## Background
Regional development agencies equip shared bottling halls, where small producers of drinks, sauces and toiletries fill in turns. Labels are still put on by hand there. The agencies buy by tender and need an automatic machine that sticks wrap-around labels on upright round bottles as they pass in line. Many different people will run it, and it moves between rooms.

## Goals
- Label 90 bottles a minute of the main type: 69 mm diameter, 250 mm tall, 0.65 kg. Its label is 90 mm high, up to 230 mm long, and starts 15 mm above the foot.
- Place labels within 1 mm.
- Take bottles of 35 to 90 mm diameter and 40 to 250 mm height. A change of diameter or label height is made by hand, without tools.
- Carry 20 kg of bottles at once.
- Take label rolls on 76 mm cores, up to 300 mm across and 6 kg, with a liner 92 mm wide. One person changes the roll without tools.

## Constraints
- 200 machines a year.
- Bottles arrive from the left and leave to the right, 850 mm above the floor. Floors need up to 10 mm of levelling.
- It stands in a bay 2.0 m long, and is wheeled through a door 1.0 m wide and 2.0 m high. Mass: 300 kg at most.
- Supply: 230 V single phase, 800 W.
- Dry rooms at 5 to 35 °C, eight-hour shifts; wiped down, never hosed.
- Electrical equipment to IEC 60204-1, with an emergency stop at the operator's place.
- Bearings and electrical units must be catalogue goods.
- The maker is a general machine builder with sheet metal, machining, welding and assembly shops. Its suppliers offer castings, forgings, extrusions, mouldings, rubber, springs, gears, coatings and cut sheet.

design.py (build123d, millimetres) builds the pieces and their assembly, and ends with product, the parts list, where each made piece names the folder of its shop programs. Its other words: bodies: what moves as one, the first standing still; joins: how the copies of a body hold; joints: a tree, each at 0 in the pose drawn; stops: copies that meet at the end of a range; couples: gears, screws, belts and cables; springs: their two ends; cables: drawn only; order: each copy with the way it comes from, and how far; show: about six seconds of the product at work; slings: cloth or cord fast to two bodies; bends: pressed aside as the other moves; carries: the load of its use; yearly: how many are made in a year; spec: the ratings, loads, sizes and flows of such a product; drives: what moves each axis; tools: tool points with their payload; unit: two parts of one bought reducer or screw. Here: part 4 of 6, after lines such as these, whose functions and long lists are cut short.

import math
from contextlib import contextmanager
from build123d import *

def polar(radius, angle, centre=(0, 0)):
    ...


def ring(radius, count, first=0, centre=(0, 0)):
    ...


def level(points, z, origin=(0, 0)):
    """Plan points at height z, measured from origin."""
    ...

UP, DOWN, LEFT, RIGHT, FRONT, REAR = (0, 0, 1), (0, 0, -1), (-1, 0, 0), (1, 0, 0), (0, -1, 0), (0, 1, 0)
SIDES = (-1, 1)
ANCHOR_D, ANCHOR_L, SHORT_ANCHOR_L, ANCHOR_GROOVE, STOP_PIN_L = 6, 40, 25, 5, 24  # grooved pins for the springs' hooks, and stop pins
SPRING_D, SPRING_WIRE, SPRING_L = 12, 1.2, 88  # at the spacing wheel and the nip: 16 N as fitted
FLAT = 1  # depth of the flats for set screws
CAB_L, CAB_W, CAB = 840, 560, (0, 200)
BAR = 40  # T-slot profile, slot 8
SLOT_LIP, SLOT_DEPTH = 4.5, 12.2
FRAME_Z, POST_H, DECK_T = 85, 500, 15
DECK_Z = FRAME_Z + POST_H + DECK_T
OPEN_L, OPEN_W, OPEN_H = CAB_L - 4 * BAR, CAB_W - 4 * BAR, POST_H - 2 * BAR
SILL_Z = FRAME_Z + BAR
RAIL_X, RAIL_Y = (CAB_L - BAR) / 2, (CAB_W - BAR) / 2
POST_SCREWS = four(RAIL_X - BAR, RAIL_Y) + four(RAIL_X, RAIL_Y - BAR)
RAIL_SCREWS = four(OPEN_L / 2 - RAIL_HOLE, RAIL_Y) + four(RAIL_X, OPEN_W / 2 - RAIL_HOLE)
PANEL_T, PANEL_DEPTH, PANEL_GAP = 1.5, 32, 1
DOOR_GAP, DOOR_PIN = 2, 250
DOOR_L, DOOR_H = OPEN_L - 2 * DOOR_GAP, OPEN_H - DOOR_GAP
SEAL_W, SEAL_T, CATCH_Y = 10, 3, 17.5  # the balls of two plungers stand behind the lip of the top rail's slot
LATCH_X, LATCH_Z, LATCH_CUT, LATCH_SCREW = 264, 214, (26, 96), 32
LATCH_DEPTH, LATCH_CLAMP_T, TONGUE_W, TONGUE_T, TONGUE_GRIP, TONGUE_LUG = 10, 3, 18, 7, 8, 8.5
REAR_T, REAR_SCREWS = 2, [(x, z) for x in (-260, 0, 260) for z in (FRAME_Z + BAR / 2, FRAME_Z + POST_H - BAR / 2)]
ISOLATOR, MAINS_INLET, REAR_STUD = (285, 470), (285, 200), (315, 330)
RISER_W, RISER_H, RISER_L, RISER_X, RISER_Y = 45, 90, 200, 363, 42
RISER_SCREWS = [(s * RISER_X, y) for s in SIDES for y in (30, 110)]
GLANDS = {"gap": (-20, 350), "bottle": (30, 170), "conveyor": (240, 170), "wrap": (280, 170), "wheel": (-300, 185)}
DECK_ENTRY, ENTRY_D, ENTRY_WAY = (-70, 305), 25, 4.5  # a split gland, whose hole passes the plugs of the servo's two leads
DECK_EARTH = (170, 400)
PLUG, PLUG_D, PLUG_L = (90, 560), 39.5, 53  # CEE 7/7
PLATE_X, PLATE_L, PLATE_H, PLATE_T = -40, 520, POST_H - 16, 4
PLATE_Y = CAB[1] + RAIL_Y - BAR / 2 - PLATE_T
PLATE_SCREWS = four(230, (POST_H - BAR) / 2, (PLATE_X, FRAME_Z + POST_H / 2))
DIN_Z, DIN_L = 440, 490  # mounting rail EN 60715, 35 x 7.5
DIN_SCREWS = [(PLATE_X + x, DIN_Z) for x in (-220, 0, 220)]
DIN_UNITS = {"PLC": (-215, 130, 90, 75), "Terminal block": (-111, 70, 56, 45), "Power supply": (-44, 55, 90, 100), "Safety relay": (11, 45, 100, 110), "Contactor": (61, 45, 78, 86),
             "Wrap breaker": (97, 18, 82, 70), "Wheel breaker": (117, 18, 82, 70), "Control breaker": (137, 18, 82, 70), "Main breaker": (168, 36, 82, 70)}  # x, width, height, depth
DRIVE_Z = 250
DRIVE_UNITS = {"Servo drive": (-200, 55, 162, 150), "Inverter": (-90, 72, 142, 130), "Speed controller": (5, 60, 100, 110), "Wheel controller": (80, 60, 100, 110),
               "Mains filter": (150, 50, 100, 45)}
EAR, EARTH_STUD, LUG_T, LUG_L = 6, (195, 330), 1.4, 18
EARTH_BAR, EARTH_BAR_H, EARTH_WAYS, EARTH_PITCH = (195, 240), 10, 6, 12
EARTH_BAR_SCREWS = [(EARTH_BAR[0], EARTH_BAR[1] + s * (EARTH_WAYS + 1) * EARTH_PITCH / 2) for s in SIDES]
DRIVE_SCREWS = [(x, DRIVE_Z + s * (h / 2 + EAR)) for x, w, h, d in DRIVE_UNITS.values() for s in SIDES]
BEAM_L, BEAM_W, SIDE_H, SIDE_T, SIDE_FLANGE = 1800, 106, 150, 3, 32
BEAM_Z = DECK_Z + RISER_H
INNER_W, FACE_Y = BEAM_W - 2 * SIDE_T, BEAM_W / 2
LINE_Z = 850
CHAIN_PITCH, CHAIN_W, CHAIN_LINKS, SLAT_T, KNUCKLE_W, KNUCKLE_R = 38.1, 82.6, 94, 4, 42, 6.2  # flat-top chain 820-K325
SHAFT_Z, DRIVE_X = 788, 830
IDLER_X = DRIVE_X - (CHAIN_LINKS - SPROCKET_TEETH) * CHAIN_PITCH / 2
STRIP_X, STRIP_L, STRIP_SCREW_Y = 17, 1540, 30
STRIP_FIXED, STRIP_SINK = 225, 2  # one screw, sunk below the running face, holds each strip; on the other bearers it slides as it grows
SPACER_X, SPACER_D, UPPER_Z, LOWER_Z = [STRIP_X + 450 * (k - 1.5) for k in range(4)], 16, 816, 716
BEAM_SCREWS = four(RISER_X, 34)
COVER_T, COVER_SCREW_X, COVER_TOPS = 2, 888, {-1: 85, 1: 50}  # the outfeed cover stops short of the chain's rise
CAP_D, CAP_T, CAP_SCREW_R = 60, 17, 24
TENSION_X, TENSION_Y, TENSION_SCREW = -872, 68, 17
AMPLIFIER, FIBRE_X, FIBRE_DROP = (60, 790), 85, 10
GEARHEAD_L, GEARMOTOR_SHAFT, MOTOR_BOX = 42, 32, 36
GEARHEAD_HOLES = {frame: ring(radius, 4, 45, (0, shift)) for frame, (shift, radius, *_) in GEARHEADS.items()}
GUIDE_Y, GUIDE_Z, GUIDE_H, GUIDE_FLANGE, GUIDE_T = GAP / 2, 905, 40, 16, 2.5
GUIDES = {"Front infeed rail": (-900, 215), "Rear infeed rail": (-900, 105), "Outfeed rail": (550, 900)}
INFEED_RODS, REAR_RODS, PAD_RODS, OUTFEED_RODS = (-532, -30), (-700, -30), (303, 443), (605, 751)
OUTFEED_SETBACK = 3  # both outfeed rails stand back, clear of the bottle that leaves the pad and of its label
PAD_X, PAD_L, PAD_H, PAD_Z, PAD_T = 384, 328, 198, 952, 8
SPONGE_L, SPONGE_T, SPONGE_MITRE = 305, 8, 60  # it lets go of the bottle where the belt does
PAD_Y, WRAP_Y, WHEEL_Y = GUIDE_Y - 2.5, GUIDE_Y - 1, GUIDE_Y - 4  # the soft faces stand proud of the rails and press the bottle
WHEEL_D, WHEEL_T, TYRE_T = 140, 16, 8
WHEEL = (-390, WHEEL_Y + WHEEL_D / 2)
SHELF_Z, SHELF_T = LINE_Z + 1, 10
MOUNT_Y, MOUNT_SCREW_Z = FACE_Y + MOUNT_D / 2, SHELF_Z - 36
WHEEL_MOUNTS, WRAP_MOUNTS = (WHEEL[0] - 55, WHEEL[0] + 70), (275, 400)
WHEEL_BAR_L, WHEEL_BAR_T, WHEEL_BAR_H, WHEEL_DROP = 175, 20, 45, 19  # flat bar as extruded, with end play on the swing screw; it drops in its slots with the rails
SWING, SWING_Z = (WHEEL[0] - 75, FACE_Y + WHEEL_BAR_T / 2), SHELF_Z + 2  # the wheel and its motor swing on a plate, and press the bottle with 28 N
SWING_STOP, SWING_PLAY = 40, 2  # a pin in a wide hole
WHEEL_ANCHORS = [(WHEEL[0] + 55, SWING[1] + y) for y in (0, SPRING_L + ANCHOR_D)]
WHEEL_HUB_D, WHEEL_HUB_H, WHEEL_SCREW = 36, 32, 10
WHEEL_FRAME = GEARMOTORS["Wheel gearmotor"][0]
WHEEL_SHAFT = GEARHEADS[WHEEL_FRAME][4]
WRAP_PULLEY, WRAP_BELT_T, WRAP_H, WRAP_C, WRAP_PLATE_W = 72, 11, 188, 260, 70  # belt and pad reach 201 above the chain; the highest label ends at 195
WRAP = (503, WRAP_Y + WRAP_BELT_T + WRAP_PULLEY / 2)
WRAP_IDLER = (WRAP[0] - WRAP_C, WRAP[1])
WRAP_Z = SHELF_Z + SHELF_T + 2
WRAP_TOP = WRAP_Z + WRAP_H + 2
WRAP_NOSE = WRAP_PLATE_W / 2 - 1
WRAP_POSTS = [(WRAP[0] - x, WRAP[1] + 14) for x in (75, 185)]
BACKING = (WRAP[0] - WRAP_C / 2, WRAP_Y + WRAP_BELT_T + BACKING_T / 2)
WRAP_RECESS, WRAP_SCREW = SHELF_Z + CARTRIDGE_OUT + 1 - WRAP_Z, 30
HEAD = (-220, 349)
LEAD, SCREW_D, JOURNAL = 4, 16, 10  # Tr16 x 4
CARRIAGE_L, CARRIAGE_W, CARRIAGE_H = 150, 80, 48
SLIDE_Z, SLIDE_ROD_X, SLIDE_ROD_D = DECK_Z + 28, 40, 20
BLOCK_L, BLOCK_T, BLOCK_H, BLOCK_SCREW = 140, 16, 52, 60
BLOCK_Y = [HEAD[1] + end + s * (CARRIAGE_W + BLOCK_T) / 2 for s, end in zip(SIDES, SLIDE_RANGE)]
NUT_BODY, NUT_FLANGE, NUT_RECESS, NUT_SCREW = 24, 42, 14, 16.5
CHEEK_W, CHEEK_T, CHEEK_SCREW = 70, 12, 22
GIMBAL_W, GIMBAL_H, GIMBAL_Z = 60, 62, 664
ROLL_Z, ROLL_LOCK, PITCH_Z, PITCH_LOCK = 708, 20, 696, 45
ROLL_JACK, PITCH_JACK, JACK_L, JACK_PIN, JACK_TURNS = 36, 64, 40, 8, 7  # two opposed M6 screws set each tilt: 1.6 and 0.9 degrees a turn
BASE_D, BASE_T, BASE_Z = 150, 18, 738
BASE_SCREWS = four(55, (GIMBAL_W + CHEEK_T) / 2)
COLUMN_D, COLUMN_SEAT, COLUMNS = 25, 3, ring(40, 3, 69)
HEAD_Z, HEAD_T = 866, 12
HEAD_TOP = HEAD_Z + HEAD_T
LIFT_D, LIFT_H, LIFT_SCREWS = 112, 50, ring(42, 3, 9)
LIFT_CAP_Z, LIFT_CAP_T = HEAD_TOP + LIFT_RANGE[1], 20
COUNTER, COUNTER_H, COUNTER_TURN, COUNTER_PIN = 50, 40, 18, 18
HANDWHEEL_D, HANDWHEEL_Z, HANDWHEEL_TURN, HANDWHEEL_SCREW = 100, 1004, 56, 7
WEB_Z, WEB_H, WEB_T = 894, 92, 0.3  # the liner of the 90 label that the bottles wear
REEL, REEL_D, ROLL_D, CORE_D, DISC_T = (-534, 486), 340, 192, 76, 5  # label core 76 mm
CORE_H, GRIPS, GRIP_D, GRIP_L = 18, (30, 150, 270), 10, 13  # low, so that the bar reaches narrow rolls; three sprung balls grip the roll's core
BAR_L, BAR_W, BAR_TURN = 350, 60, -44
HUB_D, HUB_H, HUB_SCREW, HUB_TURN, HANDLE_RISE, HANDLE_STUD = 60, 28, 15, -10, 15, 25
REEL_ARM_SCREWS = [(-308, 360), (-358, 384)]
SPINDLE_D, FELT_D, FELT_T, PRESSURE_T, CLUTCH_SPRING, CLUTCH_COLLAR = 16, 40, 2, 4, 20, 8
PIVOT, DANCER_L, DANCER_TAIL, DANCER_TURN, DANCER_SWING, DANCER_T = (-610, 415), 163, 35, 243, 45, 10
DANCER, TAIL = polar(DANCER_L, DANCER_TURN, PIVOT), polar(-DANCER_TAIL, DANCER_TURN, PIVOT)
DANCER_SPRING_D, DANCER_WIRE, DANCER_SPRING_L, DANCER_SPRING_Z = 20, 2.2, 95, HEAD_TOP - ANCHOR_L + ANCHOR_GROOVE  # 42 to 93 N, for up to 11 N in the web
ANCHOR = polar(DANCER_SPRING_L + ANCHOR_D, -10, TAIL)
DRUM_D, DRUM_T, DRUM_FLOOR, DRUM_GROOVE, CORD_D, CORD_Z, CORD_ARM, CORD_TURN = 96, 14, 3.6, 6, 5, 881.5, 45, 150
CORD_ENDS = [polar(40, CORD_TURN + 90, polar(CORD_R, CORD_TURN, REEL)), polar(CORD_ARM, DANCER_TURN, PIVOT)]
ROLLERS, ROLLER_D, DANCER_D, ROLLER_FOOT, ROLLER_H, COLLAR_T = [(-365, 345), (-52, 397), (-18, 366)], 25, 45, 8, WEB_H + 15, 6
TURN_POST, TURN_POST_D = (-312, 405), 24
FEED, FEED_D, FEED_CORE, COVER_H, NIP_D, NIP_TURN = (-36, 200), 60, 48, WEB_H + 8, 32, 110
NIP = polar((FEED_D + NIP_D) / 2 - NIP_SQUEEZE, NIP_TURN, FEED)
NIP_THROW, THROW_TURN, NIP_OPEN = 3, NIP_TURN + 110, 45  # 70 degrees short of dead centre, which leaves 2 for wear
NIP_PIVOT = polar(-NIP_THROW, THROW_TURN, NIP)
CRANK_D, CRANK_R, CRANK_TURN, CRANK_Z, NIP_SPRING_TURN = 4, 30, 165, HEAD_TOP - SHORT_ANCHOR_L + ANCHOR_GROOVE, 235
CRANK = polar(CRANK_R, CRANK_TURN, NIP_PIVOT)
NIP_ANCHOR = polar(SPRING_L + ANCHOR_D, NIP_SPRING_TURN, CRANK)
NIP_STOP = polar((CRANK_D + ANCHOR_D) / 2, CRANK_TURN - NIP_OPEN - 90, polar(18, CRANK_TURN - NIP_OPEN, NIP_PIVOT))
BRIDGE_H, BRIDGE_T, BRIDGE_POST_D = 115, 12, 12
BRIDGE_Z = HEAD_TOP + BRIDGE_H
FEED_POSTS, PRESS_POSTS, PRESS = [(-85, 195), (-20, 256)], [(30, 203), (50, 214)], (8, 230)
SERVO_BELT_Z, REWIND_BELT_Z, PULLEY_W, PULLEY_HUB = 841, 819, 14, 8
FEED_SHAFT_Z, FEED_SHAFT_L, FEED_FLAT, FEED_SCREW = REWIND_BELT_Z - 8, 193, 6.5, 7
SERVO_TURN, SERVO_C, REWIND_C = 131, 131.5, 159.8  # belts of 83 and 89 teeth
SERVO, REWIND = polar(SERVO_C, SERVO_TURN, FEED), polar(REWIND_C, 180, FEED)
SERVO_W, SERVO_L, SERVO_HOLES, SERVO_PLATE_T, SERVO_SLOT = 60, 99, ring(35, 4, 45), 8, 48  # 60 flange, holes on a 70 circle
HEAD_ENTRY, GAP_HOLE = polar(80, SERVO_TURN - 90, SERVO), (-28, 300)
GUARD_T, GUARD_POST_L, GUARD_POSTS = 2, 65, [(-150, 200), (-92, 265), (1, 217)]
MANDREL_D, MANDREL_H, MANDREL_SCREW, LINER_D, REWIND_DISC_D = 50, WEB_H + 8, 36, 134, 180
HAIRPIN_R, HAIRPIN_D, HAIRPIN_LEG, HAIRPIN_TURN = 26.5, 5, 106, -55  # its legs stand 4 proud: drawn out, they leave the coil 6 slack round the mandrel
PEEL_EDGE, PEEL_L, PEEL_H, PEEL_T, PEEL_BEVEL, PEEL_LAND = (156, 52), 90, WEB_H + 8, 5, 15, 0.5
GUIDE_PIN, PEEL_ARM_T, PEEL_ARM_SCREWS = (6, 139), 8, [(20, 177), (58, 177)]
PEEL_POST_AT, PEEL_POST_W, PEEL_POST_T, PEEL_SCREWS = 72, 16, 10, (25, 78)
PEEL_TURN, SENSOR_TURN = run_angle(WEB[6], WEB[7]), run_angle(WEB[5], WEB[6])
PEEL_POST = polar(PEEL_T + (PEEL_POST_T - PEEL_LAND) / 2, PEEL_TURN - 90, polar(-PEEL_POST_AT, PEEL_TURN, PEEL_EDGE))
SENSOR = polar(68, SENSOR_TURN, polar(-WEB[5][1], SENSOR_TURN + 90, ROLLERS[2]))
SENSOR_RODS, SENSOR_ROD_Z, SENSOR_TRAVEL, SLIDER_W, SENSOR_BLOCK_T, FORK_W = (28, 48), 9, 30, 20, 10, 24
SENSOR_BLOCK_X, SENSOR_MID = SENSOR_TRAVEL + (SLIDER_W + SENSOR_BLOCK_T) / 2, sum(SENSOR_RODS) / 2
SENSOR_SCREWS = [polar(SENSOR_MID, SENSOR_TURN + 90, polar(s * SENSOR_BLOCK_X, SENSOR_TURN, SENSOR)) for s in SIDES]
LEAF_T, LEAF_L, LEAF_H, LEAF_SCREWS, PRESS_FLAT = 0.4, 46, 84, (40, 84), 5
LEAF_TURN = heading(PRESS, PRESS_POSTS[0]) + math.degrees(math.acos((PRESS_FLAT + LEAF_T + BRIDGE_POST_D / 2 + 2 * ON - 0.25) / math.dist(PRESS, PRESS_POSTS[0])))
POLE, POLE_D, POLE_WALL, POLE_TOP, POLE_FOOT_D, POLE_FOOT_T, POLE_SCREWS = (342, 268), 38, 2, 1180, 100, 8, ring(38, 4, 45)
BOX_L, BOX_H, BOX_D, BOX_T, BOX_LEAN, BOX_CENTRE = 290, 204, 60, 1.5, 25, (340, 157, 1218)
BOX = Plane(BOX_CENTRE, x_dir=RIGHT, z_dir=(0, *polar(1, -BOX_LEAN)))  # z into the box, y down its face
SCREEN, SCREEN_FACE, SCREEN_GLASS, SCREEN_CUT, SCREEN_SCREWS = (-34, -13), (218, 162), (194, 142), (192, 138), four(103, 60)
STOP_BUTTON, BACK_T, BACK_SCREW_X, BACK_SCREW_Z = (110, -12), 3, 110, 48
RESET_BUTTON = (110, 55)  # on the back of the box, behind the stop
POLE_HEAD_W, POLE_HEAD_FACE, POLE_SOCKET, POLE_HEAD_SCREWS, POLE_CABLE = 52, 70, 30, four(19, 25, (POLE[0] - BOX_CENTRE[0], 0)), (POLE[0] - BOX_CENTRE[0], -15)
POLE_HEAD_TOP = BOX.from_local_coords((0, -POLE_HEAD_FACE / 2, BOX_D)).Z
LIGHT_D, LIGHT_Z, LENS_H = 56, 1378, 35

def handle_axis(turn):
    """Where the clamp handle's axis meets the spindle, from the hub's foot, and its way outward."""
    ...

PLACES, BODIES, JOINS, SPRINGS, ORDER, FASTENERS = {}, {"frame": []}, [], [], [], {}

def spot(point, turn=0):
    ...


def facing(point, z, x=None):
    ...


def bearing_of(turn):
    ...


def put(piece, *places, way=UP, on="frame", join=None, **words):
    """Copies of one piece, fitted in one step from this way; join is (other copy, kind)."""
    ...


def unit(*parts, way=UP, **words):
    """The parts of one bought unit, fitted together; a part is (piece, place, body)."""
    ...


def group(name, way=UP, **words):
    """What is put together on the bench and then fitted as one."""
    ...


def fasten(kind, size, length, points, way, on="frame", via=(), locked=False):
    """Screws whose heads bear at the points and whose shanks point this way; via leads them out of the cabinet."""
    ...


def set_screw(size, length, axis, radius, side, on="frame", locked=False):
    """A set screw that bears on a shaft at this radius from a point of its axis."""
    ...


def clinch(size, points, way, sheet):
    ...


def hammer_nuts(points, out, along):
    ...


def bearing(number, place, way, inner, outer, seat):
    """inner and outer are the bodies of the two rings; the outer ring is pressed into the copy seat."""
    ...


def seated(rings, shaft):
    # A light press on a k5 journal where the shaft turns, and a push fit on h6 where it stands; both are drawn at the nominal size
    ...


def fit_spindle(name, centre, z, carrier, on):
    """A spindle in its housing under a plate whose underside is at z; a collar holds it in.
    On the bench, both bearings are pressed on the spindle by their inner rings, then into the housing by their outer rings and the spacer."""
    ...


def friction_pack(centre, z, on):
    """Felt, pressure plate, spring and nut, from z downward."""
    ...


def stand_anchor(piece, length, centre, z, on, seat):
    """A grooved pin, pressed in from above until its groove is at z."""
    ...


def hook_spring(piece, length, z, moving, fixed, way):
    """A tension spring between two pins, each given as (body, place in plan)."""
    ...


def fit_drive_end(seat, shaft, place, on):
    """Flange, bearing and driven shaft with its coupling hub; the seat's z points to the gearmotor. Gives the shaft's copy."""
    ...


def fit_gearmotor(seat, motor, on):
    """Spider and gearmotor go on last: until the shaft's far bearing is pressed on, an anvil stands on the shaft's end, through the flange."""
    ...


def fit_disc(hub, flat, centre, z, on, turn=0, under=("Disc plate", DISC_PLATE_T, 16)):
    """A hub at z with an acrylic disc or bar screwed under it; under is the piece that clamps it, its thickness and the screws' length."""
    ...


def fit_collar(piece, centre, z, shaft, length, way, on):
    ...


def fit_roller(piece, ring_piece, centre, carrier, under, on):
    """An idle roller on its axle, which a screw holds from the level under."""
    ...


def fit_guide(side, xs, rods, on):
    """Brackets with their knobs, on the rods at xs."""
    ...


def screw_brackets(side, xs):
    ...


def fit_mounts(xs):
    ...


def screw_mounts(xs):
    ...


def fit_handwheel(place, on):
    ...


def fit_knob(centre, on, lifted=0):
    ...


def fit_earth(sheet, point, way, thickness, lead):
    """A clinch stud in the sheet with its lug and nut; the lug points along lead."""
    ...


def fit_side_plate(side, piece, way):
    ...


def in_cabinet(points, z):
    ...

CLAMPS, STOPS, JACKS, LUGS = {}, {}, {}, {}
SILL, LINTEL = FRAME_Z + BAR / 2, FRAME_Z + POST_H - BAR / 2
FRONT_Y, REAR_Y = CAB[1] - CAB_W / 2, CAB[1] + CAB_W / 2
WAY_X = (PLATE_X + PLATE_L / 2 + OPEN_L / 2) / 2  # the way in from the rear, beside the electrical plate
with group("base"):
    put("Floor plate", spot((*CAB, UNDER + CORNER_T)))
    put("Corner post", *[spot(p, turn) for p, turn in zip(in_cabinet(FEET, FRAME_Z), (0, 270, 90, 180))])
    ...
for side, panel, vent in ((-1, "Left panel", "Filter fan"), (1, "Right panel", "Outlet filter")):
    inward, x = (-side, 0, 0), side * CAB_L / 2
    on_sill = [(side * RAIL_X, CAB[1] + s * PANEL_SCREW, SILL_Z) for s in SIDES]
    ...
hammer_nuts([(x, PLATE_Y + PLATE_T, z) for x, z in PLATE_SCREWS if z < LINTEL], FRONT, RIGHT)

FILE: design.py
with group("electrics"):
    fit_earth(put("Electrical plate", spot((PLATE_X, PLATE_Y, FRAME_Z + POST_H / 2))), (EARTH_STUD[0], PLATE_Y + PLATE_T, EARTH_STUD[1]), FRONT, PLATE_T, RIGHT)
    din_rail = put("Mounting rail", facing((PLATE_X, PLATE_Y, DIN_Z), FRONT, RIGHT), way=FRONT)
    fasten("Button screw", 4, 6, [(x, PLATE_Y - 1, z) for x, z in DIN_SCREWS], REAR)
    for name, (x, *_) in DIN_UNITS.items():
        put(name, facing((x, PLATE_Y, DIN_Z), FRONT, RIGHT), way=RIGHT, join=(din_rail, "clamp"))
    for name, (x, *_) in DRIVE_UNITS.items():
        put(name, facing((x, PLATE_Y, DRIVE_Z), FRONT, RIGHT), way=FRONT)
    fasten("Button screw", 4, 8, [(x, PLATE_Y - 3, z) for x, z in DRIVE_SCREWS], REAR)
    put("Earth bar", facing((EARTH_BAR[0], PLATE_Y, EARTH_BAR[1]), FRONT, RIGHT), way=FRONT)
    fasten("Button screw", 4, 16, [(x, PLATE_Y - EARTH_BAR_H, z) for x, z in EARTH_BAR_SCREWS], REAR)
fasten("Button screw", 6, 12, [(x, PLATE_Y, z) for x, z in PLATE_SCREWS if z < LINTEL], REAR, via=[[0, 0, BAR], [0, -CAB_W, 0]])
with group("deck"):
    deck = put("Deck", spot((*CAB, DECK_Z - DECK_T)))
    put("Cable bush 30", spot((*POLE, DECK_Z - DECK_T)), way=DOWN, join=(deck, "press"))
    put("Earth lug", facing((*DECK_EARTH, DECK_Z - DECK_T), DOWN, FRONT), way=DOWN)
    fasten("Button screw", 5, 10, [(*DECK_EARTH, DECK_Z - DECK_T - LUG_T)], UP)
    LUGS[deck] = Vector(DECK_EARTH[0], DECK_EARTH[1] - LUG_L, DECK_Z - DECK_T - 2.5)
    put("Long rail", *[facing((0, CAB[1] + s * RAIL_Y, LINTEL), DOWN, RIGHT) for s in SIDES], way=DOWN)
    put("Short rail", *[facing((s * RAIL_X, CAB[1], LINTEL), DOWN, REAR) for s in SIDES], way=DOWN)
    fasten("Cap screw", 6, 35, in_cabinet(RAIL_SCREWS, SILL_Z + OPEN_H + SLOT_DEPTH), UP)
    hammer_nuts([(x, PLATE_Y + PLATE_T, z) for x, z in PLATE_SCREWS if z > SILL], FRONT, RIGHT)
    put("Cable gland", *[spot(p) for p in level(GLANDS.values(), DECK_Z)])
    put("Split gland", spot((*DECK_ENTRY, DECK_Z), 90))
fasten("Countersunk screw", 8, 30, in_cabinet(POST_SCREWS, DECK_Z), DOWN)
fasten("Button screw", 6, 12, [(x, PLATE_Y, z) for x, z in PLATE_SCREWS if z > SILL], REAR, via=[[0, 0, -BAR], [0, -CAB_W, 0]])
for s in SIDES:
    with group(f"riser {s}"):
        put("Riser", spot((s * RISER_X, RISER_Y, DECK_Z + RISER_H / 2)))
        hammer_nuts([(x, y, DECK_Z) for x, y in RISER_SCREWS if x * s > 0], DOWN, REAR)
        hammer_nuts([(x, y, BEAM_Z) for x, y in BEAM_SCREWS if x * s > 0], UP, REAR)
    fasten("Cap screw", 6, 25, [(x, y, DECK_Z - DECK_T) for x, y in RISER_SCREWS if x * s > 0], UP, via=[[-s * 70, 0, -2 * BAR], [0, -CAB_W / 2, 0]])
LATCH_NAMES = {-1: "left latch", 1: "right latch"}
LATCHES = {s: (s * LATCH_X, FRONT_Y, SILL_Z + LATCH_Z) for s in SIDES}
with group("door", turn={"at": (0, FRONT_Y, SILL_Z), "axis": RIGHT, "angle": 15}, path=[[0, -60, 0]]):
    door = put("Door", spot((0, FRONT_Y, SILL_Z)), join=("Long rail-1", "rests"))
    fit_earth(door, (0, FRONT_Y + BAR / 2, SILL_Z), UP, PANEL_T, REAR)
    put("Door seal", spot((0, FRONT_Y + 2 * PANEL_T, SILL_Z)), join=(door, "glue"))
    clinch(6, [(s * DOOR_PIN, FRONT_Y + CATCH_Y, SILL_Z + DOOR_H - PANEL_T) for s in SIDES], DOWN, door)
    fasten("Cap screw", 4, 6, [(s * DOOR_PIN, FRONT_Y + BAR / 2, SILL_Z) for s in SIDES], UP)  # their heads drop into the sill's slot
    put("Nut M4", *[spot((s * DOOR_PIN, FRONT_Y + BAR / 2, SILL_Z + PANEL_T)) for s in SIDES], path=[[0, 0, 10], [0, 40, 0]])
    put("Door latch", *[facing(at, FRONT, RIGHT) for at in LATCHES.values()], way=FRONT)
    put("Latch clamp", *[facing(at, FRONT, (s, 0, 0)) for s, at in LATCHES.items()], way=REAR)
    fasten("Button screw", 4, 10, [(x, y + LATCH_DEPTH + LATCH_CLAMP_T, z + k * LATCH_SCREW) for x, y, z in LATCHES.values() for k in SIDES], FRONT)
for s, at in LATCHES.items():
    put("Latch tongue", facing(at, FRONT, (s, 0, 0)), on=LATCH_NAMES[s], turn={"at": at, "axis": FRONT, "angle": 90}, path=[[0, 60, 0], [WAY_X - at[0], 0, 0], [0, CAB_W, 0]])
for x in (-DOOR_PIN, DOOR_PIN):  # set from inside, against the top rail
    put("Door catch", spot((x, FRONT_Y + CATCH_Y, SILL_Z + OPEN_H - 0.3)), path=[[0, 0, -20], [0, 60, -2 * BAR], [WAY_X - x, 0, 0], [0, CAB_W, 0]])
hammer_nuts([(x, REAR_Y, z) for x, z in REAR_SCREWS], REAR, RIGHT)
with group("rear panel", REAR):
    fit_earth(put("Rear panel", spot((0, REAR_Y, FRAME_Z + POST_H / 2))), (REAR_STUD[0], REAR_Y + REAR_T, REAR_STUD[1]), FRONT, REAR_T, DOWN)
    put("Isolator handle", facing((ISOLATOR[0], REAR_Y + REAR_T, ISOLATOR[1]), REAR, RIGHT), way=REAR)
    put("Isolator", facing((ISOLATOR[0], REAR_Y + REAR_T, ISOLATOR[1]), REAR, RIGHT), way=FRONT)
    put("Cable gland", facing((MAINS_INLET[0], REAR_Y + REAR_T, MAINS_INLET[1]), REAR), way=REAR)
    put("Gland nut", facing((MAINS_INLET[0], REAR_Y, MAINS_INLET[1]), FRONT), way=FRONT)

fasten("Button screw", 6, 10, [(x, REAR_Y + REAR_T, z) for x, z in REAR_SCREWS], FRONT)
put("Mains plug", facing((*PLUG, PLUG_D / 2), RIGHT, REAR))


# Conveyor
def on_shaft(y, x=DRIVE_X, way=REAR):
    return facing((x, y, SHAFT_Z), way, UP)


fit_side_plate(1, "Rear side plate", UP)
fasten("Button screw", 6, 12, [(x, y, BEAM_Z + SIDE_T) for x, y in BEAM_SCREWS if y > 0], DOWN)
put("Strip bearer", *[spot((x, 0, UPPER_Z)) for x in SPACER_X], way=FRONT)
put("Beam spacer", *[facing((x, -INNER_W / 2, LOWER_Z), REAR) for x in SPACER_X], way=FRONT)
fasten("Button screw", 6, 12, [(x, FACE_Y, z) for x in SPACER_X for z in (UPPER_Z, LOWER_Z)], FRONT)
put("Return roller", *[facing((x, 0.5 - INNER_W / 2, LOWER_Z), REAR) for x in SPACER_X], way=FRONT)
DRIVE_SEAT = facing((DRIVE_X, FACE_Y, SHAFT_Z), REAR, RIGHT)
drive_shaft = fit_drive_end(DRIVE_SEAT, "Drive shaft", on_shaft(-FACE_Y), "drive shaft")
put("Parallel key", facing((DRIVE_X, 0, SHAFT_Z + 8.5), UP, REAR), on="drive shaft")
put("Drive sprocket", on_shaft(0), way=FRONT, travel=100, on="drive shaft")
set_screw(6, 10, (DRIVE_X, -26, SHAFT_Z), 12.5, RIGHT, "drive shaft", locked=True)
with group("idler", FRONT):
    put("Idler sprocket", facing((IDLER_X, 0, SHAFT_Z), REAR, DOWN), on="idler")
    put("Idler shaft", on_shaft(0, IDLER_X), way=FRONT)
    for s in SIDES:
        put("Idler sleeve", on_shaft(s * 20.3, IDLER_X, (0, s, 0)), way=(0, s, 0))
fit_side_plate(-1, "Front side plate", FRONT)
fasten("Button screw", 6, 12, [(x, -FACE_Y, z) for x in SPACER_X for z in (UPPER_Z, LOWER_Z)], REAR)
fasten("Button screw", 6, 12, [(x, y, BEAM_Z + SIDE_T) for x, y in BEAM_SCREWS if y < 0], DOWN)
with group("bearing cap", FRONT):
    seated([bearing(2202, on_shaft(-FACE_Y, way=FRONT), REAR, "drive shaft", "frame", put("Bearing cap", on_shaft(-FACE_Y, way=FRONT)))], drive_shaft)
fasten("Countersunk screw", 5, 25, [(x, -FACE_Y - CAP_T, z) for x, z in ring(CAP_SCREW_R, 4, 0, (DRIVE_X, SHAFT_Z))], REAR)
fit_gearmotor(DRIVE_SEAT, "Conveyor gearmotor", "drive shaft")
for s in SIDES:
    out = (0, s, 0)
    with group(f"tensioner {s}", out):
        unit(*[(piece, facing((IDLER_X, s * TENSION_Y, SHAFT_Z), RIGHT, UP), "frame") for piece in ("Rod end", "Rod end ball")], way=out)
        put("Tension rod", facing((IDLER_X - 30, s * TENSION_Y, SHAFT_Z), RIGHT), way=LEFT)
        put("Thin nut M12", facing((TENSION_X + 10, s * TENSION_Y, SHAFT_Z), RIGHT, UP), way=LEFT)
        put("Tension block", facing((TENSION_X, s * FACE_Y, SHAFT_Z), out, RIGHT), way=LEFT)
        put("Thin nut M12", facing((TENSION_X - 10, s * TENSION_Y, SHAFT_Z), LEFT, UP), way=LEFT)
    fasten("Cap screw", 6, 30, [(TENSION_X, s * (FACE_Y + 21), SHAFT_Z + k * TENSION_SCREW) for k in SIDES], (0, -s, 0))
    fixed = STRIP_X + s * STRIP_FIXED
    put("Strip screw", *[spot((x, s * STRIP_SCREW_Y, UPPER_Z + SPACER_D / 2)) for x in SPACER_X if x != fixed])
    put("Wear strip", spot((STRIP_X, 0, LINE_Z), 90 - s * 90), way=LEFT, travel=BEAM_L)
    fasten("Countersunk screw", 4, 30, [(fixed, s * STRIP_SCREW_Y, LINE_Z - SLAT_T - STRIP_SINK)], DOWN, locked=True)
put("Chain", spot((DRIVE_X, 0, SHAFT_Z)), in_place="threaded")  # opened at a hinge pin to go on; its 94 links are drawn as one piece
for s, cover in ((-1, "Infeed cover"), (1, "Outfeed cover")):
    with group(cover, (s, 0, 0)):
        sheet = put(cover, spot((s * BEAM_L / 2, 0, BEAM_Z)))
        for k in SIDES:
            clinch(4, [(s * COVER_SCREW_X, k * (INNER_W / 2 - COVER_T), z) for z in (UPPER_Z, LOWER_Z)], (0, -k, 0), sheet)
    for k in SIDES:
        fasten("Button screw", 4, 8, [(s * COVER_SCREW_X, k * FACE_Y, z) for z in (UPPER_Z, LOWER_Z)], (0, -k, 0))
put("Fibre amplifier", facing((AMPLIFIER[0], FACE_Y, AMPLIFIER[1]), REAR, RIGHT), way=REAR)
fasten("Cap screw", 3, 16, [(AMPLIFIER[0] + s * 12, FACE_Y + 10, AMPLIFIER[1]) for s in SIDES], FRONT)

# Wrap station
WRAP_SEAT = facing((*WRAP, SHELF_Z), DOWN, LEFT)
with group("wrap unit"):
    put("Wrap bottom plate", spot((*WRAP, SHELF_Z)))
    fit_mounts(WRAP_MOUNTS)
    put("Wrap post", *[spot(p) for p in level(WRAP_POSTS, SHELF_Z + SHELF_T)])
    fasten("Countersunk screw", 6, 20, level(WRAP_POSTS, SHELF_Z), UP)
    put("Backing plate", spot((*BACKING, SHELF_Z + SHELF_T)), travel=WRAP_H + 22)
    wrap_shaft = fit_drive_end(WRAP_SEAT, "Wrap shaft", spot((*WRAP, WRAP_Z + WRAP_RECESS), 270), "wrap pulley")
    put("Wrap drive pulley", spot((*WRAP, WRAP_Z), 270), travel=WRAP_H + 22, on="wrap pulley")
    set_screw(6, 12, (*WRAP, WRAP_Z + WRAP_SCREW), 17 / 2 - FLAT, FRONT, "wrap pulley", locked=True)
    with group("wrap idler"):
        wheel = put("Wrap idler pulley", spot((*WRAP_IDLER, WRAP_Z)), on="wrap idler")
        rings = [bearing(6001, spot((*WRAP_IDLER, z)), way, "frame", "wrap idler", wheel) for z, way in ((WRAP_Z, DOWN), (WRAP_Z + WRAP_H - 8, UP))]
        seated(rings, put("Wrap idler axle", spot((*WRAP_IDLER, SHELF_Z))))
        put("Shim ring 12", spot((*WRAP_IDLER, WRAP_Z - 2)), way=DOWN)
        put("Shim ring 12", spot((*WRAP_IDLER, WRAP_Z + WRAP_H)))
    put("Wrap belt", spot((WRAP[0] - WRAP_C / 2, WRAP[1], WRAP_Z)), in_place="wound")  # slipped over the pulleys with the idler slid in
    with group("wrap top"):
        seated([bearing(6001, spot((*WRAP, WRAP_TOP)), DOWN, "wrap pulley", "frame", put("Wrap top plate", spot((*WRAP, WRAP_TOP))))], wrap_shaft)
    fasten("Countersunk screw", 6, 20, level(WRAP_POSTS, WRAP_TOP + SHELF_T), DOWN)
    fasten("Button screw", 5, 40, [(WRAP_IDLER[0] - WRAP_NOSE, WRAP[1], z + SHELF_T / 2) for z in (SHELF_Z, WRAP_TOP)], RIGHT, locked=True)  # tension and tracking
    fit_gearmotor(WRAP_SEAT, "Wrap gearmotor", "wrap pulley")
screw_mounts(WRAP_MOUNTS)

# Guide rails, pad and spacing wheel
for piece, side, xs, y, on in (("Rear infeed rail", 1, REAR_RODS, GUIDE_Y, "frame"), ("Outfeed rail", 1, OUTFEED_RODS, GUIDE_Y + OUTFEED_SETBACK, "frame"),
                               ("Front infeed rail", -1, INFEED_RODS, GUIDE_Y, "infeed rail"), ("Outfeed rail", -1, OUTFEED_RODS, GUIDE_Y + OUTFEED_SETBACK, "outfeed rail")):
    out, middle = (0, side, 0), (sum(GUIDES[piece]) / 2, side * y, GUIDE_Z)
    with group(f"{piece} {side}"):
        rail = put(piece, facing(middle, DOWN if (piece, side) == ("Outfeed rail", 1) else UP, RIGHT), on=on)
        rods = [put("Rear rod" if (side, x) == (1, REAR_RODS[1]) else "Guide rod", facing((x, side * (y + GUIDE_T), GUIDE_Z), out, UP), way=out, on=on, join=(rail, "weld")) for x in xs]  # TIG
        fit_guide(side, xs, rods, on)
    screw_brackets(side, xs)
put("Fibre sensor head", facing((FIBRE_X, GUIDE_Y, GUIDE_Z - FIBRE_DROP), REAR), way=REAR)
with group("pad"):
    plate = put("Counter plate", spot((PAD_X, -PAD_Y - SPONGE_T, PAD_Z)), on="pad")
    rods = put("Pad rod", *[facing((x, -PAD_Y - SPONGE_T - PAD_T, GUIDE_Z), FRONT, UP) for x in PAD_RODS], way=FRONT, on="pad")
    fasten("Countersunk screw", 5, 16, [(x, -PAD_Y - SPONGE_T, GUIDE_Z) for x in PAD_RODS], FRONT, "pad")
    put("Sponge pad", spot((PAD_X, -PAD_Y, PAD_Z)), way=REAR, on="pad", join=(plate, "glue"))
    fit_guide(-1, PAD_RODS, rods, "pad")
screw_brackets(-1, PAD_RODS)
with group("spacing unit", REAR):
    bracket = put("Wheel bracket", spot((*SWING, SHELF_Z)))
    for z, way in ((SHELF_Z, UP), (SHELF_Z - WHEEL_BAR_H, DOWN)):
        put("Flanged bush", facing((*SWING, z), way), way=way, join=(bracket, "press"))
    spring_z = SWING_Z + SHORT_ANCHOR_L - ANCHOR_GROOVE
    stand_anchor("Spring anchor", ANCHOR_L, WHEEL_ANCHORS[0], spring_z, "frame", bracket)
    with group("wheel arm"):
        plate = put("Wheel plate", spot((*WHEEL, SWING_Z)), on="wheel arm")
        STOPS["wheel swing"] = [put("Stop pin", spot((SWING[0] + SWING_STOP, SWING[1] - SWING_PLAY, SWING_Z + SHELF_T - STOP_PIN_L)), on="wheel arm", join=(plate, "press")), bracket]
        stand_anchor("Short anchor", SHORT_ANCHOR_L, WHEEL_ANCHORS[1], spring_z, "wheel arm", plate)
        unit(("Wheel gearmotor", spot((*WHEEL, SWING_Z)), "wheel arm"), ("Wheel gearmotor shaft", spot((*WHEEL, SWING_Z), 90), "spacing wheel"), way=DOWN)
        fasten("Cap screw", 5, 50, [(WHEEL[0] + x, WHEEL[1] + y, SWING_Z - GEARHEAD_L) for x, y in GEARHEAD_HOLES[WHEEL_FRAME]], UP, "wheel arm")
    put("Swing screw", facing((*SWING, SWING_Z), DOWN), way=DOWN, travel=70, on="wheel arm")
    hook_spring("Tension spring", SPRING_L, spring_z, ("wheel arm", WHEEL_ANCHORS[1]), ("frame", WHEEL_ANCHORS[0]), UP)
    with group("spacing wheel"):
        wheel = put("Spacing wheel", spot((*WHEEL, GUIDE_Z - WHEEL_T / 2), 90), on="spacing wheel")
        put("Wheel tyre", spot((*WHEEL, GUIDE_Z - WHEEL_T / 2)), on="spacing wheel", join=(wheel, "glue"))
    set_screw(6, 12, (*WHEEL, GUIDE_Z - WHEEL_T / 2 - WHEEL_HUB_H + WHEEL_SCREW), WHEEL_SHAFT / 2 - FLAT, REAR, "spacing wheel", locked=True)
put("Washer M6", *[facing((x, FACE_Y + WHEEL_BAR_T, MOUNT_SCREW_Z), REAR) for x in WHEEL_MOUNTS], way=REAR)
fasten("Cap screw", 6, 30, [(x, FACE_Y + WHEEL_BAR_T + 1.6, MOUNT_SCREW_Z) for x in WHEEL_MOUNTS], FRONT)


# Head stand
def on_stand(x, y, z):
    return (HEAD[0] + x, HEAD[1] + y, z)


with group("cross slide"):
    put("Slide carriage", spot(on_stand(0, 0, SLIDE_Z)), on="carriage")
    for s in SIDES:
        put("Slide bush", *[facing(on_stand(k * SLIDE_ROD_X, s * CARRIAGE_W / 2, SLIDE_Z), (0, -s, 0)) for k in SIDES], way=(0, s, 0), on="carriage", join=("Slide carriage-1", "press"))
    unit(("Slide nut", facing(on_stand(0, CARRIAGE_W / 2 - NUT_RECESS, SLIDE_Z), FRONT, RIGHT), "carriage"), ("Slide screw", facing((HEAD[0], BLOCK_Y[0] + BLOCK_T / 2, SLIDE_Z), REAR), "slide screw"), way=REAR)
    fasten("Cap screw", 4, 16, [on_stand(s * NUT_SCREW, CARRIAGE_W / 2 - NUT_RECESS + 8, SLIDE_Z) for s in SIDES], FRONT, "carriage")
    put("Slide rod", *[facing((HEAD[0] + s * SLIDE_ROD_X, BLOCK_Y[0] - BLOCK_T / 2, SLIDE_Z), REAR) for s in SIDES], way=REAR)
    for s, y in zip(SIDES, BLOCK_Y):
        with group(f"slide block {s}", (0, s, 0)):
            block = put("Slide block", spot((HEAD[0], y, DECK_Z), 90 + s * 90))
            put("Flanged bush", facing((HEAD[0], y - s * BLOCK_T / 2, SLIDE_Z), (0, -s, 0)), way=(0, -s, 0), join=(block, "press"))
        for k in SIDES:
            set_screw(6, 12, (HEAD[0] + k * SLIDE_ROD_X, y, SLIDE_Z), SLIDE_ROD_D / 2, UP)
    fit_handwheel(facing((HEAD[0], BLOCK_Y[1] + BLOCK_T / 2 + 1, SLIDE_Z), REAR, RIGHT), "slide screw")
fasten("Cap screw", 8, 65, [(HEAD[0] + s * BLOCK_SCREW, y, DECK_Z + BLOCK_H) for s in SIDES for y in BLOCK_Y], DOWN)
with group("gimbal"):
    gimbal = put("Gimbal block", spot(on_stand(0, 0, GIMBAL_Z)), on="gimbal")
    put("Jack pin", facing(on_stand(CARRIAGE_L / 2 - 12, 0, ROLL_Z - ROLL_JACK), RIGHT), way=RIGHT, on="gimbal", join=(gimbal, "press"))
    for s in SIDES:
        put("Pivot dowel", facing(on_stand(s * (CARRIAGE_L / 2 - 12), 0, ROLL_Z), (s, 0, 0)), way=(s, 0, 0), on="gimbal", join=(gimbal, "press"))
        put("Pivot dowel", facing(on_stand(0, s * (GIMBAL_W / 2 - 12), PITCH_Z), (0, s, 0)), way=(0, s, 0), on="gimbal", join=(gimbal, "press"))
        cheek = put("Upper cheek", spot(on_stand(0, s * (GIMBAL_W + CHEEK_T) / 2, PITCH_Z)), way=(0, s, 0), on="stand")
        put("Washer M8", facing(on_stand(PITCH_LOCK, s * (GIMBAL_W / 2 + CHEEK_T), PITCH_Z), (0, s, 0)), way=(0, s, 0), on="gimbal")
        CLAMPS["pitch"] = [fasten("Cap screw", 8, 25, [on_stand(PITCH_LOCK, s * (GIMBAL_W / 2 + CHEEK_T + 1.6), PITCH_Z)], (0, -s, 0), "gimbal"), cheek]
for s in SIDES:
    out, x = (s, 0, 0), s * (CARRIAGE_L / 2 + CHEEK_T)
    cheek = put("Lower cheek", spot(on_stand(x - s * CHEEK_T / 2, 0, ROLL_Z)), way=out, travel=30, on="carriage")
    fasten("Cap screw", 8, 25, [on_stand(x, k * CHEEK_SCREW, SLIDE_Z) for k in SIDES], (-s, 0, 0), "carriage")
    put("Washer M8", facing(on_stand(x, 0, ROLL_Z - ROLL_LOCK), out), way=out, on="gimbal")
    CLAMPS["roll"] = [fasten("Cap screw", 8, 25, [on_stand(x + s * 1.6, 0, ROLL_Z - ROLL_LOCK)], (-s, 0, 0), "gimbal"), cheek]
with group("columns"):
    base = put("Column base", spot(on_stand(0, 0, BASE_Z)), on="stand")
    put("Flanged bush", spot(on_stand(0, 0, BASE_Z + BASE_T)), on="stand", join=(base, "press"))
    put("Column", *[spot(on_stand(x, y, BASE_Z + BASE_T - COLUMN_SEAT)) for x, y in COLUMNS], on="stand")
    fasten("Cap screw", 8, 20, [on_stand(x, y, BASE_Z + 9) for x, y in COLUMNS], UP, "stand", locked=True)
fasten("Cap screw", 6, 20, [on_stand(x, y, BASE_Z + BASE_T - 7) for x, y in BASE_SCREWS], DOWN, "stand")
for k, s in enumerate(SIDES, 1):  # each pair is set against each other, one on either side of its pivot or pin
    for name, tip, out, on, nut in ((f"tilt x jack {k}", on_stand((CARRIAGE_L + CHEEK_T) / 2, s * JACK_PIN / 2, ROLL_Z - ROLL_JACK), (0, s, 0), "carriage", cheek),
                                    (f"tilt y jack {k}", on_stand(s * PITCH_JACK, 0, GIMBAL_Z + GIMBAL_H), UP, "stand", base)):
        JACKS[name] = (on, tip, out, [fasten("Cap screw", 6, JACK_L, [Vector(tip) + Vector(out) * JACK_L], -Vector(out), name), nut])

# Label head
SERVO_AT, SENSOR_AT, PRESS_AT = spot((*SERVO, HEAD_Z), SERVO_TURN), spot((*SENSOR, HEAD_TOP), SENSOR_TURN), spot((*PRESS, HEAD_TOP), LEAF_TURN)
PEEL_AT = spot((*PEEL_EDGE, HEAD_TOP + PEEL_ARM_T + 2), PEEL_TURN) * Pos(0, PEEL_LAND / 2)
with group("head"):
    head_plate = put("Head plate", spot((*HEAD, HEAD_Z)), on="head")
    put("Cable gland", facing((*GAP_HOLE, HEAD_Z), DOWN), way=DOWN, on="head")
    put("Split gland", facing((*HEAD_ENTRY, HEAD_Z), DOWN, bearing_of(SERVO_TURN - 90)), way=DOWN, on="head")
    put("Flanged bush", spot((*NIP_PIVOT, HEAD_TOP)), on="head", join=(head_plate, "press"))
    put("Short anchor", spot((*NIP_ANCHOR, HEAD_TOP)), way=DOWN, on="head", join=(head_plate, "press"))
    nip_stop = put("Stop pin", spot((*NIP_STOP, HEAD_TOP - STOP_PIN_L)), way=DOWN, on="head", join=(head_plate, "press"))
    with group("lift carriage", DOWN):
        put("Lift carriage", spot((*HEAD, HEAD_Z - LIFT_H)), on="head")
        put("Column bush", *[spot(on_stand(x, y, HEAD_Z - LIFT_H)) for x, y in COLUMNS], way=DOWN, on="head", join=("Lift carriage-1", "press"))
    fasten("Countersunk screw", 6, 25, [on_stand(x, y, HEAD_TOP) for x, y in LIFT_SCREWS], DOWN, "head")
    for k, centre in enumerate(ROLLERS):
        fit_roller("Guide roller", "Web collar", centre, "head", HEAD_Z, f"guide roller {k + 1}")
    put("Turn post", spot((*TURN_POST, HEAD_TOP)), on="head")
    put("Bridge post", *[spot(p) for p in level(FEED_POSTS + PRESS_POSTS, HEAD_TOP)], on="head")
    fasten("Countersunk screw", 6, 20, level([TURN_POST] + FEED_POSTS + PRESS_POSTS, HEAD_Z), UP, "head")

    rings = [bearing(6002, spot((*FEED, HEAD_TOP - 9)), UP, "feed roller", "head", head_plate)]
    with group("feed roller"):
        feed_core = put("Feed roller", spot((*FEED, HEAD_TOP)), on="feed roller")
        put("Feed roller cover", spot((*FEED, WEB_Z + (WEB_H - COVER_H) / 2)), on="feed roller", join=(feed_core, "glue"))
        feed_shaft = put("Feed shaft", spot((*FEED, FEED_SHAFT_Z)), on="feed roller")
        set_screw(5, 16, (*FEED, HEAD_TOP + FEED_SCREW), FEED_FLAT, RIGHT, "feed roller", locked=True)
    with group("nip"):
        wheel = put("Nip roller", spot((*NIP, HEAD_TOP + 4)), on="nip roller")
        nip_rings = [bearing(6803, spot((*NIP, z)), way, "nip shaft", "nip roller", wheel) for z, way in ((HEAD_TOP + 4, DOWN), (BRIDGE_Z - 9, UP))]
        nip_shaft = put("Nip shaft", spot((*NIP_PIVOT, HEAD_TOP), THROW_TURN), way=DOWN, travel=180, on="nip shaft")
        seated(nip_rings, nip_shaft)
        put("Shim ring 17", spot((*NIP, BRIDGE_Z - 4)), on="nip shaft")
    with group("feed bridge"):
        bridge = put("Feed bridge", spot((*FEED, BRIDGE_Z)), on="head")
        rings.append(bearing(6002, spot((*FEED, BRIDGE_Z)), DOWN, "feed roller", "head", bridge))
        put("Flanged bush", facing((*NIP_PIVOT, BRIDGE_Z), DOWN), way=DOWN, on="head", join=(bridge, "press"))
    seated(rings, feed_shaft)
    with group("web press"):
        put("Press shaft", PRESS_AT, on="head")
        put("Press leaf", PRESS_AT * Pos(PRESS_FLAT, 0), way=bearing_of(LEAF_TURN), on="head")
        fasten("Button screw", 3, 8, [(PRESS_AT * Pos(PRESS_FLAT + LEAF_T, 0, z)).position for z in LEAF_SCREWS], bearing_of(LEAF_TURN + 180), "head")
    put("Press bridge", spot((*PRESS, BRIDGE_Z)), on="head")
    fasten("Countersunk screw", 6, 20, level(FEED_POSTS + PRESS_POSTS, BRIDGE_Z + BRIDGE_T), DOWN, "head")
    fit_knob(NIP_PIVOT, "nip shaft", lifted=1)  # the nut is run down only to hold the nip open for threading
    crank_end = polar(CRANK_R + ANCHOR_GROOVE - ANCHOR_L, CRANK_TURN, NIP_PIVOT)
    STOPS["nip"] = [put("Crank pin", facing((*crank_end, CRANK_Z), bearing_of(CRANK_TURN + 180)), way=bearing_of(CRANK_TURN), on="nip shaft", join=(nip_shaft, "press")), nip_stop]
    hook_spring("Tension spring", SPRING_L, CRANK_Z, ("nip shaft", CRANK), ("head", NIP_ANCHOR), DOWN)
    fit_knob(PRESS, "head")

    put("Servo plate", SERVO_AT * Pos(0, 0, -SERVO_PLATE_T), way=DOWN, on="head")
    fasten("Cap screw", 6, 20, [(SERVO_AT * Pos(0, s * SERVO_SLOT, -SERVO_PLATE_T)).position for s in SIDES], UP, "head")
    unit(("Servo motor", SERVO_AT, "head"), ("Servo shaft", facing((*SERVO, HEAD_Z), DOWN, RIGHT), "servo rotor"))
    fasten("Cap screw", 5, 14, [(SERVO_AT * Pos(x, y, 7)).position for x, y in SERVO_HOLES], DOWN, "head")
    for piece, centre, z, radius, on in (("Servo pulley", SERVO, SERVO_BELT_Z, 6, "servo rotor"), ("Feed pulley", FEED, SERVO_BELT_Z, FEED_FLAT, "feed roller"),
                                         ("Take-off pulley", FEED, REWIND_BELT_Z, FEED_FLAT, "feed roller")):
        put(piece, spot((*centre, z)), way=DOWN, on=on)
        set_screw(5, 8, (*centre, z + (PULLEY_W + PULLEY_HUB) / 2), radius, RIGHT, on, locked=True)
    put("Servo belt", spot((*FEED, SERVO_BELT_Z), SERVO_TURN), on="head", in_place="wound")  # slipped over the pulleys with the servo slid in

    fit_spindle("Rewind spindle", REWIND, HEAD_Z, "head", "rewind")
    put("Felt disc", spot((*REWIND, REWIND_BELT_Z + PULLEY_W / 2)), way=DOWN, on="rewind")
    put("Rewind pulley", spot((*REWIND, REWIND_BELT_Z)), way=DOWN, on="rewind")
    friction_pack(REWIND, REWIND_BELT_Z - PULLEY_W / 2, "rewind")
    put("Rewind belt", spot((*FEED, REWIND_BELT_Z), 180), on="head", in_place="wound")  # goes on together with its pulleys
    put("Guard post", *[spot(p) for p in level(GUARD_POSTS, HEAD_Z)], way=DOWN, on="head")
    put("Belt guard", spot((*FEED, HEAD_Z - GUARD_POST_L - GUARD_T)), way=DOWN, travel=100, on="head")
    fasten("Button screw", 5, 10, level(GUARD_POSTS, HEAD_Z - GUARD_POST_L - GUARD_T), UP, "head")
    fit_disc("Rewind mandrel", "Rewind disc", REWIND, WEB_Z, "rewind", HAIRPIN_TURN)
    set_screw(6, 16, (*REWIND, WEB_Z + MANDREL_SCREW), SPINDLE_D / 2, bearing_of(HAIRPIN_TURN - 90), "rewind")
    put("Hairpin", spot((*REWIND, WEB_Z - DISC_T), HAIRPIN_TURN), on="rewind", travel=120, join=("Disc plate-1", "rests"))

    with group("peel arm"):
        arm_top = HEAD_TOP + PEEL_ARM_T
        put("Peel arm", spot((*PEEL_POST, HEAD_TOP)), on="head")
        put("Peel post", spot((*PEEL_POST, arm_top), PEEL_TURN), on="head")
        fasten("Countersunk screw", 5, 16, [(*PEEL_POST, HEAD_TOP)], UP, "head", locked=True)
        put("Peel plate", PEEL_AT * Rot(90, 0, 0), on="head")
        fasten("Button screw", 4, 14, [(PEEL_AT * Pos(-PEEL_POST_AT, -PEEL_T - PEEL_POST_T, z - 2)).position for z in PEEL_SCREWS], bearing_of(PEEL_TURN + 90), "head")
        put("Roller axle", spot((*GUIDE_PIN, arm_top)), on="head")
        fasten("Countersunk screw", 6, 16, [(*GUIDE_PIN, HEAD_TOP)], UP, "head")
        fit_collar("Pin collar", GUIDE_PIN, WEB_Z + WEB_H + 1, JOURNAL, 4, UP, "head")
    fasten("Button screw", 6, 20, level(PEEL_ARM_SCREWS, arm_top), DOWN, "head")

    with group("gap sensor"):
        along, across = bearing_of(SENSOR_TURN), bearing_of(SENSOR_TURN + 90)
        put("Sensor slider", SENSOR_AT, on="sensor")
        put("Gap sensor", SENSOR_AT, way=-Vector(across), on="sensor")
        fasten("Cap screw", 3, 30, [(SENSOR_AT * Pos(s * 4, -FORK_W / 2, 8)).position for s in SIDES], across, "sensor")
        rods = put("Sensor rod", *[SENSOR_AT * facing((-SENSOR_BLOCK_X - SENSOR_BLOCK_T / 2, y, SENSOR_ROD_Z), RIGHT) for y in SENSOR_RODS], way=along, on="head")
        CLAMPS["sensor"] = [put("Sensor knob", SENSOR_AT * Pos(0, SENSOR_RODS[1], SENSOR_ROD_Z + 3 + 12), on="sensor"), rods[1]]
        for s in SIDES:
            place = SENSOR_AT * spot((s * SENSOR_BLOCK_X, SENSOR_MID, 0), 90 + s * 90)
            put("Sensor block", place, way=Vector(along) * s, on="head")
            set_screw(4, 4, (place * Pos(0, SENSOR_RODS[1] - SENSOR_MID, SENSOR_ROD_Z)).position, 3, UP, "head")
    fasten("Cap screw", 5, 25, level(SENSOR_SCREWS, HEAD_TOP + 16), DOWN, "head")

    reel_arm = put("Reel arm", spot((*REEL, HEAD_Z - HEAD_T)), way=DOWN, on="head")
    put("Washer M8", *[facing(p, DOWN) for p in level(REEL_ARM_SCREWS, HEAD_Z - HEAD_T)], way=DOWN, on="head")
    fasten("Cap screw", 8, 25, level(REEL_ARM_SCREWS, HEAD_Z - HEAD_T - 1.6), UP, "head")
    put("Spring anchor", spot((*ANCHOR, HEAD_TOP)), on="head", join=(reel_arm, "press"))
    stand_anchor("Spring anchor", ANCHOR_L, CORD_ENDS[0], CORD_Z, "head", reel_arm)
    with group("dancer"):
        dancer_arm = put("Dancer arm", spot((*PIVOT, HEAD_TOP - DANCER_T), DANCER_TURN), on="dancer")
        put("Flanged bush", facing((*PIVOT, HEAD_TOP - DANCER_T), DOWN), way=DOWN, on="dancer", join=(dancer_arm, "press"))
        STOPS["dancer"] = [put("Spring anchor", spot((*TAIL, HEAD_TOP)), way=DOWN, on="dancer", join=(dancer_arm, "press")), reel_arm]
        stand_anchor("Short anchor", SHORT_ANCHOR_L, CORD_ENDS[1], CORD_Z, "dancer", dancer_arm)
        fit_roller("Dancer roller", "Dancer collar", DANCER, "dancer", HEAD_TOP - DANCER_T, "dancer roller")
    put("Shoulder screw", spot((*PIVOT, HEAD_Z)), on="head")
    hook_spring("Dancer spring", DANCER_SPRING_L, DANCER_SPRING_Z, ("dancer", TAIL), ("head", ANCHOR), DOWN)
    fit_spindle("Reel spindle", REEL, HEAD_Z - HEAD_T, "head", "reel")
    fit_disc("Reel core", "Reel disc", REEL, WEB_Z, "reel", under=("Brake drum", DRUM_T, 30))
    set_screw(6, 12, (*REEL, WEB_Z + CORE_H / 2), SPINDLE_D / 2, RIGHT, "reel", locked=True)
    for turn in GRIPS:
        put("Core grip", facing((*polar(CORE_D / 2 - 0.5, turn, REEL), WEB_Z + CORE_H / 2), bearing_of(turn)), way=bearing_of(turn), on="reel", join=("Reel core-1", "press"))
    CLAMPS["reel"] = [put("Brake cord", spot((*REEL, CORD_Z)), on="head", in_place="wound"), "Brake drum-1"]

    unit(("Lift nut", spot((*HEAD, HEAD_Z - LIFT_H + NUT_RECESS)), "head"), ("Lift screw", spot((*HEAD, BASE_Z + BASE_T)), "lift screw"), way=DOWN)
    fasten("Cap screw", 4, 16, [on_stand(s * NUT_SCREW, 0, HEAD_Z - LIFT_H + NUT_RECESS - 8) for s in SIDES], UP, "head")
with group("column cap"):
    cap = put("Column cap", spot((*HEAD, LIFT_CAP_Z)), on="stand")
    put("Flanged bush", facing((*HEAD, LIFT_CAP_Z), DOWN), way=DOWN, on="stand", join=(cap, "press"))
fasten("Cap screw", 8, 20, [on_stand(x, y, LIFT_CAP_Z + LIFT_CAP_T - 9) for x, y in COLUMNS], DOWN, "stand", locked=True)
COUNTER_AT = spot((*HEAD, LIFT_CAP_Z + LIFT_CAP_T), COUNTER_TURN)

JOINS.append([unit(("Position counter", COUNTER_AT, "stand"), ("Counter shaft", COUNTER_AT, "lift screw"))[1], "Lift screw-1", "clamp"])
fit_handwheel(spot((*HEAD, HANDWHEEL_Z), HANDWHEEL_TURN), "lift screw")


# Screen and light
def in_box(points, z):
    return [BOX.from_local_coords((x, y, z)) for x, y in points]


with group("pole"):
    put("Pole", spot((*POLE, DECK_Z + POLE_FOOT_T)), join=(put("Pole foot", spot((*POLE, DECK_Z))), "weld"))  # TIG
fasten("Cap screw", 8, 20, [(POLE[0] + x, POLE[1] + y, DECK_Z + POLE_FOOT_T) for x, y in POLE_SCREWS], DOWN)
put("Pole head", spot((*POLE, POLE_TOP)))
for z in (-8, -22):
    set_screw(6, 6, (*POLE, POLE_TOP + z), POLE_D / 2, REAR)
with group("box back", -BOX.z_dir):
    sheet = put("Box back", BOX.location * Pos(0, 0, BOX_D))
    for s in SIDES:
        clinch(4, in_box([(k * BACK_SCREW_X, s * (BOX_H / 2 - BOX_T - BACK_T)) for k in SIDES], BACK_SCREW_Z), BOX.y_dir * -s, sheet)
    RESET_AT = BOX.location * Pos(*RESET_BUTTON, BOX_D)
    unit(("Reset button collar", RESET_AT, "frame"), ("Reset button cap", RESET_AT, "reset button"), way=BOX.z_dir)
    put("Reset button contacts", RESET_AT, way=-BOX.z_dir)
fasten("Button screw", 5, 12, in_box(POLE_HEAD_SCREWS, BOX_D - BACK_T), BOX.z_dir)
put("Cable bush 18", BOX.location * Pos(*POLE_CABLE, BOX_D - BACK_T), way=-BOX.z_dir, join=("Pole head-1", "press"))
with group("screen box", -BOX.z_dir):
    put("Screen box", BOX.location)
    unit(("Touch screen", BOX.location * Pos(*SCREEN), "frame"), ("Screen glass", BOX.location * Pos(*SCREEN), "frame"), way=-BOX.z_dir)
    fasten("Button screw", 4, 6, in_box([(SCREEN[0] + x, SCREEN[1] + y) for x, y in SCREEN_SCREWS], BOX_T), -BOX.z_dir)
    STOP_AT = BOX.location * facing((*STOP_BUTTON, 0), DOWN, RIGHT)
    unit(("Stop button collar", STOP_AT, "frame"), ("Stop button mushroom", STOP_AT, "stop button"), way=-BOX.z_dir)
    put("Stop button contacts", STOP_AT, way=BOX.z_dir)
for s in SIDES:
    fasten("Button screw", 4, 8, in_box([(k * BACK_SCREW_X, s * BOX_H / 2) for k in SIDES], BACK_SCREW_Z), BOX.y_dir * -s)
unit(("Stack light base", spot((*POLE, POLE_HEAD_TOP)), "frame"), *[(f"{colour} lens", spot((*POLE, LIGHT_Z + k * LENS_H)), "frame") for k, colour in enumerate(("Red", "Green", "White"))],
     ("Stack light cap", spot((*POLE, LIGHT_Z + 3 * LENS_H)), "frame"))

# Labels and bottles
put("Label roll", spot((*REEL, WEB_Z)), travel=140, on="reel")
fit_disc("Clamp hub", "Reel bar", REEL, WEB_Z + WEB_H + DISC_T, "reel", BAR_TURN)
handle_start, handle_way = handle_axis(HUB_TURN)
